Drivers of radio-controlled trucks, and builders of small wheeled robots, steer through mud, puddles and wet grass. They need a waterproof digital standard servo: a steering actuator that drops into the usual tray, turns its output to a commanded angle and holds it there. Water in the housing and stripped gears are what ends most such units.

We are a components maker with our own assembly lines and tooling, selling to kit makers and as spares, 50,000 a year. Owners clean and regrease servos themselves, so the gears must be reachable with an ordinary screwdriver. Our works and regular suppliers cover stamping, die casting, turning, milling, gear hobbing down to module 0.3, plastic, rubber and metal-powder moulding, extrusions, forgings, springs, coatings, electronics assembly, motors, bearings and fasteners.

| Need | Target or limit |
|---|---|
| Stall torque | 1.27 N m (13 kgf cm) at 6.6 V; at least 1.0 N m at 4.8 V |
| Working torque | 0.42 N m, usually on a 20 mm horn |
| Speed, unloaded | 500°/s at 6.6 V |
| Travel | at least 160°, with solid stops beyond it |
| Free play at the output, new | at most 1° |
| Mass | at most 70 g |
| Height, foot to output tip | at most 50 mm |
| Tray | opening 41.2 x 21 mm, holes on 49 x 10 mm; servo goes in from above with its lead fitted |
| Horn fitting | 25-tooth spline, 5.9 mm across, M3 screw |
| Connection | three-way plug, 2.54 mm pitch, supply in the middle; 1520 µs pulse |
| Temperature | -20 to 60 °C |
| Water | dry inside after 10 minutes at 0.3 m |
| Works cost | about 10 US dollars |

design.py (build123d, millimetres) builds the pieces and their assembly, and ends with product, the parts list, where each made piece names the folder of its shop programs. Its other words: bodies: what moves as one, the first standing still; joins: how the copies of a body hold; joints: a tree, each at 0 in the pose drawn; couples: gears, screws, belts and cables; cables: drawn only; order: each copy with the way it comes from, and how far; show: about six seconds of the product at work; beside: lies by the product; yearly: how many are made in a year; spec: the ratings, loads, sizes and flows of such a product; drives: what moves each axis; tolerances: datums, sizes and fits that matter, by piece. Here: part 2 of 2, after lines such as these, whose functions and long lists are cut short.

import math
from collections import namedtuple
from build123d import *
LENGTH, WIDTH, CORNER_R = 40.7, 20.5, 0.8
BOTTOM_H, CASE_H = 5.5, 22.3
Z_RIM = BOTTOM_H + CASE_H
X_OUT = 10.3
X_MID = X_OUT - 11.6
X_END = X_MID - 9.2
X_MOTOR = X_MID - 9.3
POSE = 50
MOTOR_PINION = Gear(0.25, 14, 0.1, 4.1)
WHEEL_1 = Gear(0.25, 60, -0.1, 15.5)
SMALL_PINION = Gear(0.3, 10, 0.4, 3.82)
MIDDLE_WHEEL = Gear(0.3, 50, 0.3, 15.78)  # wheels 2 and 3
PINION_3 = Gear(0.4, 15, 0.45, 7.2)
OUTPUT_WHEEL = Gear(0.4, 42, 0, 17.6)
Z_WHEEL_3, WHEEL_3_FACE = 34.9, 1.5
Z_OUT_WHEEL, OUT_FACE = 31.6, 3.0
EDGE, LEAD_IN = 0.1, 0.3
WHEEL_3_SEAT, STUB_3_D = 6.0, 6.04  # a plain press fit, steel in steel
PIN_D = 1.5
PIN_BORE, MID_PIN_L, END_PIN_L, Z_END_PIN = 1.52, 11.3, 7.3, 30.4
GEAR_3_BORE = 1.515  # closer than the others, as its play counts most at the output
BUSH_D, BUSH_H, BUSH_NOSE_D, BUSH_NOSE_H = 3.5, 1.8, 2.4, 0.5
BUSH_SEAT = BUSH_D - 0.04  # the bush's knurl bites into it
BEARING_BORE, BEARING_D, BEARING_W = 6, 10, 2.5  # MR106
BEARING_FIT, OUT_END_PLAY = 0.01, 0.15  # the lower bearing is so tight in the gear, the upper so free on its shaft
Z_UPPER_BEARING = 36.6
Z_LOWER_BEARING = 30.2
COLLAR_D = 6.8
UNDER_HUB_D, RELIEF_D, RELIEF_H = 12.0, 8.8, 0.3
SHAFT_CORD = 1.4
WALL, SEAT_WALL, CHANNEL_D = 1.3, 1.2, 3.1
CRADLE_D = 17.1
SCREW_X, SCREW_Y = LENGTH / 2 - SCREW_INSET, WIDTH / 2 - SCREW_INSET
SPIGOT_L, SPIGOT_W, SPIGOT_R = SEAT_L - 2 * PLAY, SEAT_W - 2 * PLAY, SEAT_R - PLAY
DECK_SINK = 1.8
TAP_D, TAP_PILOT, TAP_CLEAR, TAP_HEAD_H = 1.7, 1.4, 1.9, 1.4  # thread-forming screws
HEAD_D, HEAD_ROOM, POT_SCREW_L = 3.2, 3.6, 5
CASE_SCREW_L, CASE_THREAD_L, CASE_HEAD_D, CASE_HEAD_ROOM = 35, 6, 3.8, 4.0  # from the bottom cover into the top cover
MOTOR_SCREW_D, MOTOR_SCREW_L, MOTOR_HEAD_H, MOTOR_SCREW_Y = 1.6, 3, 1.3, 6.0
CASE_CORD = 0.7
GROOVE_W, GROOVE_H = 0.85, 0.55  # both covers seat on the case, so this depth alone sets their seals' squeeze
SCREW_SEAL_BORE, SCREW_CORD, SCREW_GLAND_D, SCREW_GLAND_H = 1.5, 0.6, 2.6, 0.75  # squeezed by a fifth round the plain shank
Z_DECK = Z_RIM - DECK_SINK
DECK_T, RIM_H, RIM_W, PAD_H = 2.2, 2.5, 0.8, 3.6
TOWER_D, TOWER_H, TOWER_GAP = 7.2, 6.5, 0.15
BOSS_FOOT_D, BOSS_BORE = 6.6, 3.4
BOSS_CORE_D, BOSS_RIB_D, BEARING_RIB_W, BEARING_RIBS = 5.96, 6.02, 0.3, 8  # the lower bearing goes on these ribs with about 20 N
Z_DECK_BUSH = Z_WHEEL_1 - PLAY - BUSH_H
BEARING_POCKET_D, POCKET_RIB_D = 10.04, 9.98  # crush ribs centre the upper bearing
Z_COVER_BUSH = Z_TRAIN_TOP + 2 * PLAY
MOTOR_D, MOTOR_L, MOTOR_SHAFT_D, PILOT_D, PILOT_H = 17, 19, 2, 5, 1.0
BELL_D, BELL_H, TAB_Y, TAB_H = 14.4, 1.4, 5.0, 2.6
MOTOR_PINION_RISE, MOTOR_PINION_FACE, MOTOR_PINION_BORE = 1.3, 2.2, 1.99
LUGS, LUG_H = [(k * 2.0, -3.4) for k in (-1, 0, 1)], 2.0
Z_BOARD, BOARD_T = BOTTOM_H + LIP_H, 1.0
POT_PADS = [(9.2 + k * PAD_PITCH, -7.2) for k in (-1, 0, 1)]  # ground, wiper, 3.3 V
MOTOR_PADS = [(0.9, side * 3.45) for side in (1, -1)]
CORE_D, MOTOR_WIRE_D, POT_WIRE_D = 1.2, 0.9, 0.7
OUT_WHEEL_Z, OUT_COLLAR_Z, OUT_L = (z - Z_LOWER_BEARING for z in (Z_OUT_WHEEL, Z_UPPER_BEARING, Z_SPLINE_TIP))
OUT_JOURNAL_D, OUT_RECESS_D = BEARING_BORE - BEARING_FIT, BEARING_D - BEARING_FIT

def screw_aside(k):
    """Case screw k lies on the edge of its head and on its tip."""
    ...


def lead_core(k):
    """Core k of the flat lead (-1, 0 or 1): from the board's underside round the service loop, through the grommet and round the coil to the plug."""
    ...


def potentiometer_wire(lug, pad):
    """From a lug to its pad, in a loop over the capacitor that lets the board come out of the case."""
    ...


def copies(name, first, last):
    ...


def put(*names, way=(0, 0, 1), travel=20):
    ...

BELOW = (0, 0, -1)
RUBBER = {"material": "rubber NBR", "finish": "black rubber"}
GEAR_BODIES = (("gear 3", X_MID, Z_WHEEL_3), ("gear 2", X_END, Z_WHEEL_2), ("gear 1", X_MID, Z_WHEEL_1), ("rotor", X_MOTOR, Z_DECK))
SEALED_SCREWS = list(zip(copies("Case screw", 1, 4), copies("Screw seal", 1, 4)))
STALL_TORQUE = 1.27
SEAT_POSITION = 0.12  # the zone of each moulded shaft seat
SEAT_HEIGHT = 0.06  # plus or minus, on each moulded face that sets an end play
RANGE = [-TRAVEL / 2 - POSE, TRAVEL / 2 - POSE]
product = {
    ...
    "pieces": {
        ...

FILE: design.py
        "Case screw": {"bought": f"thread-forming screw for plastics {TAP_D} x {CASE_SCREW_L}, cross-recessed {CASE_HEAD_D} head, plain shank, length within 0.2",
                       "finish": "stainless steel", "grams": 0.7,
                       "threads": [{"male": True, "d": TAP_D, "pitch": -0.64, "from": [0, 0, CASE_THREAD_L - CASE_SCREW_L], "to": [0, 0, -CASE_SCREW_L]}]},
        "Potentiometer screw": {"bought": f"TAPPING {TAP_D}x{POT_SCREW_L}"},
        "Motor screw, thread lock": {"bought": f"ISO7045 M{MOTOR_SCREW_D}x{MOTOR_SCREW_L}", "finish": "blackened steel"},
        "Shaft seal": {"bought": f"ORING {BEARING_BORE - 2 * EDGE}x{SHAFT_CORD}", **RUBBER},
        "Screw seal": {"bought": f"ORING {SCREW_SEAL_BORE}x{SCREW_CORD}", **RUBBER},
        "Case seal": {"bought": f"O-ring 34 x {CASE_CORD} NBR, cord within 0.05", "grams": 0.06, **RUBBER},
        "Plug": {"bought": "three-way servo plug for DC power and signal, 2.54 pitch, 6.6 V 3.5 A, crimped on its lead", "finish": "black plastic", "grams": 0.6},
    },
    "bodies": {
        "frame": ["Middle case-1"],
        "output": ["Output gear-1", "Stop pin-1", "Drive insert-1", "Potentiometer shaft-1", "Bearing outer ring-1", "Bearing inner ring-2",
                   "Bearing outer ring-2", "Shaft seal-1"],
        "gear 3": ["Third wheel-1", "Third pinion-1"],
        "gear 2": ["Second wheel-1", "Second pinion-1"],
        "gear 1": ["First gear-1"],
        "rotor": ["Motor shaft-1", "Motor pinion-1"],
    },
    "joins": [
        ["Motor pinion-1", "Motor shaft-1", "press"],
        *[[f"{stage} pinion-1", f"{stage} wheel-1", "press"] for stage in ("Second", "Third")],
        *[[name, "Output gear-1", "press"] for name in ("Stop pin-1", "Drive insert-1", "Bearing outer ring-1", "Shaft seal-1")],
        ["Potentiometer shaft-1", "Drive insert-1", "press"],  # on the ribs, with about 20 N
        *[[name, "Gear deck-1", "press"] for name in ("Pin bush-1", "End pin-1", "Bearing inner ring-1", "Case seal-2")],
        ["Centre pin-1", "Pin bush-1", "press"],
        *[[name, "Top cover-1", "press"] for name in copies("Pin bush", 2, 3)],
        *[[seal, screw, "press"] for screw, seal in SEALED_SCREWS],
        ["Motor-1", "Middle case-1", "glue"],  # heat-conducting silicone
        ["Grommet-1", "Bottom cover-1", "snap"],
        ["Middle case-1", "Bottom cover-1", "rests"],  # until the case screws are in
    ],
    "joints": [
        {"name": "output", "type": "hinge", "on": "frame", "moves": "output", "at": [X_OUT, 0, Z_OUT_WHEEL], "axis": [0, 0, 1], "range": RANGE},
        *[{"name": body, "type": "hinge", "on": "frame", "moves": body, "at": [x, 0, z], "axis": [0, 0, 1]} for body, x, z in GEAR_BODIES],
    ],
    "couples": [
        {"follows": "gear 3", "drive": "output", "ratio": -OUTPUT_WHEEL.teeth / PINION_3.teeth, "between": ["Third pinion-1", "Output gear-1"]},
        {"follows": "gear 2", "drive": "gear 3", "ratio": -MIDDLE_WHEEL.teeth / SMALL_PINION.teeth, "between": ["Second pinion-1", "Third wheel-1"]},
        {"follows": "gear 1", "drive": "gear 2", "ratio": -MIDDLE_WHEEL.teeth / SMALL_PINION.teeth, "between": ["First gear-1", "Second wheel-1"]},
        {"follows": "rotor", "drive": "gear 1", "ratio": -WHEEL_1.teeth / MOTOR_PINION.teeth, "between": ["Motor pinion-1", "First gear-1"]},
    ],
    # 7.5 mN m x 300 x 0.65 is 1.46 N m, with a synthetic PTFE gear grease on teeth and pins. The controller reads the supply and limits the mean
    # voltage on a standing motor, which the final test trims to the stall torque; a running motor gets the whole supply.
    # It cuts the drive after 3 s of stall. The working load is a third of the stall torque.
    "drives": [{"joint": "output", "by": ["Motor-1", "Motor shaft-1"], "rated": 0.42, "peak": STALL_TORQUE, "speed": 500, "brake": False}],
    # Supply: 4.8 to 6.6 V from the receiver, 3.3 A at stall, through the lead's red and brown cores to the board's H-bridge, and by a divider to an analogue input.
    # 3.3 V, 10 mA: the board's regulator, for the microcontroller and the potentiometer.
    # Motor: interlocked H-bridge of four MOSFETs (12 A), which can short it to slow it; two wires. Potentiometer: three wires, its wiper on an analogue input.
    # Command: the lead's orange core, on a timer input. There is no holding brake, stop button or fan.
    # Strain relief: the cores are bonded into the grommet with sealant
    "cables": [
        *[{"d": CORE_D, "finish": f"{colour} plastic", "through": lead_core(k)} for k, colour in ((-1, "brown"), (0, "red"), (1, "orange"))],
        *[{"d": MOTOR_WIRE_D, "finish": f"{colour} plastic", "through": [
            ["frame", [X_MOTOR + 0.9, math.copysign(TAB_Y, y), Z_DECK - MOTOR_L - BELL_H - TAB_H + 0.4], [1, 0, 0]],
            ["frame", [x - 3.5, y, 3.1], [1, 0, 0]], ["frame", [x, y, Z_BOARD], [0, 0, 1]]]} for (x, y), colour in zip(MOTOR_PADS, ("red", "black"))],
        *[{"d": POT_WIRE_D, "finish": f"{colour} plastic", "through": potentiometer_wire(lug, pad)}
          for lug, pad, colour in zip(LUGS, POT_PADS, ("black", "white", "red"))],
    ],
    # The lead is threaded through the bottom cover and its grommet. All wires are soldered with the board outside the case, and fold in as it goes in.
    # Last, the greased train is closed with the top cover and the four screws, at 0.05 N m over their forming torque; here they are laid aside
    "order": [
        {"group": "motor", "steps": [put("Motor-1", "Motor shaft-1"), put("Motor pinion-1")]},
        {"group": "deck", "steps": [
            put("Gear deck-1"), put("Pin bush-1", "End pin-1"), put("Centre pin-1"),
            put("@motor", way=BELOW), put(*copies("Motor screw, thread lock", 1, 2)),
            put("Potentiometer-1", "Potentiometer shaft-1", way=BELOW), put(*copies("Potentiometer screw", 1, 2), way=BELOW)]},
        {"group": "bottom", "steps": [put("Bottom cover-1"), {"put": ["Grommet-1"], "path": [[-6, 0, 0], [0, 0, 10]]}, put("Case seal-1")]},
        *[{"group": f"screw {k}", "steps": [put(screw), put(seal, way=-Plane(screw_aside(0)).z_dir, travel=40)]}
          for k, (screw, seal) in enumerate(SEALED_SCREWS, 1)],
        {"group": "gear 2", "steps": [put("Second wheel-1"), put("Second pinion-1")]},
        {"group": "gear 3", "steps": [put("Third pinion-1"), put("Third wheel-1")]},
        {"group": "output", "steps": [put("Output gear-1"), put("Stop pin-1"), put("Drive insert-1", way=BELOW),
                                      put("Bearing inner ring-1", "Bearing outer ring-1", way=BELOW)]},
        {"group": "top", "steps": [put("Top cover-1"), put(*copies("Pin bush", 2, 3), way=BELOW)]},
        put("Middle case-1"),
        put("@deck", travel=35),
        put("Control board-1", way=BELOW),
        put("@bottom", way=BELOW),
        put("First gear-1"),
        put("@gear 2"),
        put("@output"),
        put("@gear 3"),
        put("Bearing inner ring-2", "Bearing outer ring-2"),
        put("Shaft seal-1"),
        put("Case seal-2"),
        put("Plug-1"),
        put("@top"),
        *[put(f"@screw {k}") for k in range(1, 5)],
    ],
    "beside": ["Top cover-1", *copies("Pin bush", 2, 3), *copies("Case screw", 1, 4), *copies("Screw seal", 1, 4)],
    "show": [{"move": {"output": RANGE[1]}, "seconds": 1}, {"move": {"output": RANGE[0]}, "seconds": 2.5},
             {"move": {"output": -POSE}, "seconds": 1.5}, {"move": {"output": 0}, "seconds": 1}],
    "spec": {"grams": 60, "volts": 6.6, "celsius": [-20, 60], "mates": [["Output gear-1", "M3"]],
             "loads": [{"joint": "output", "newton_metres": STALL_TORQUE}]},
    # In deck and top cover the centre pin's seat is the datum, so each position is that of one centre distance. Their core pins stand in one plate of the mould.
    # With the play of bores and bushes, the 10:50 meshes run free at the closest centres, 9.15, and keep a contact ratio over 1 at the widest, 9.33.
    "tolerances": {
        "Output gear": {"general": "ISO 2768-fH", "datums": [[(OUT_RECESS_D + RELIEF_D) / 4, 0, BEARING_W], [OUT_RECESS_D / 2, 0, BEARING_W / 2]], "features": [
            {"at": [OUT_JOURNAL_D / 2, 0, OUT_COLLAR_Z + BEARING_W / 2], "size": "h6", "position": 0.03, "ra": 0.8},
            {"at": [OUT_RECESS_D / 2, 0, BEARING_W / 2], "size": "H7", "ra": 0.8},
            {"at": [(OUT_JOURNAL_D + COLLAR_D) / 4, 0, OUT_COLLAR_Z], "place": 0.03}]},
        "Gear deck": {"datums": [[0, SCREW_Y, 0], [X_MID + BUSH_SEAT / 2, 0, DECK_T - 0.5]], "features": [
            *[{"at": [x, 0, z], "d": d, "position": SEAT_POSITION} for x, z, d in (
                (X_END, TOWER_H - 1, PIN_D), (X_MOTOR, PILOT_H / 2, PILOT_D), (X_OUT, Z_LOWER_BEARING + BEARING_W / 2 - Z_DECK, BOSS_RIB_D))],
            *[{"at": [x, 0, z], "place": SEAT_HEIGHT} for x, z in (
                (X_END - PIN_D, TOWER_H), (X_MID + BUSH_NOSE_D / 2, Z_DECK_BUSH - Z_DECK), (X_OUT + (BOSS_FOOT_D + BOSS_RIB_D) / 4, Z_LOWER_BEARING - Z_DECK))]]},
        "Top cover": {"datums": [[0, WIDTH / 2 - 2 * EDGE, 0], [X_MID + BUSH_SEAT / 2, 0, Z_COVER_BUSH + 1 - Z_RIM]], "features": [
            *[{"at": [x, 0, Z_UPPER_BEARING + 1 - Z_RIM], "d": d, "position": SEAT_POSITION} for x, d in ((X_END, BUSH_SEAT), (X_OUT, POCKET_RIB_D))],
            *[{"at": [x, BUSH_NOSE_D / 2, Z_COVER_BUSH + BUSH_H - Z_RIM], "place": SEAT_HEIGHT} for x in (X_END, X_MID)],
            {"at": [X_OUT, BEARING_D / 2 - LEAD_IN, Z_UPPER_BEARING + BEARING_W + OUT_END_PLAY - Z_RIM], "place": SEAT_HEIGHT},
            {"at": [0, (SPIGOT_W + GROOVE_W) / 2, GROOVE_H], "place": 0.06}]},
        "Bottom cover": {"datums": [[0, WIDTH / 2 - 2 * EDGE, BOTTOM_H]], "features": [
            {"at": [0, (SPIGOT_W + GROOVE_W) / 2, BOTTOM_H - GROOVE_H], "place": 0.04}]},
        "Middle case": {"datums": [[0, WIDTH / 2 - SEAT_WALL / 2, CASE_H]], "features": [
            {"at": [X_MOTOR + (CRADLE_D + WALL) / 2, 0, CASE_H - DECK_SINK], "place": 0.02}]},
        **{piece: {"general": "ISO 2768-fH", "features": [{"at": [PIN_BORE / 2, 0, 1], "size": [-0.01, 0.015]}]}
           for piece in ("First gear", "Second pinion", "Pin bush")},
        "Third wheel": {"features": [{"at": [WHEEL_3_SEAT / 2, 0, WHEEL_3_FACE / 2], "size": "H7"}]},
        "Third pinion": {"general": "ISO 2768-fH", "features": [
            {"at": [GEAR_3_BORE / 2, 0, 1], "size": [-0.005, 0.005]},  # honed once the wheel is on
            {"at": [STUB_3_D / 2, 0, WHEEL_3_FACE / 2], "size": [-0.012, 0]}]},
        "Motor pinion": {"features": [{"at": [MOTOR_PINION_BORE / 2, 0, 1], "size": "JS6"}]},
    },
}
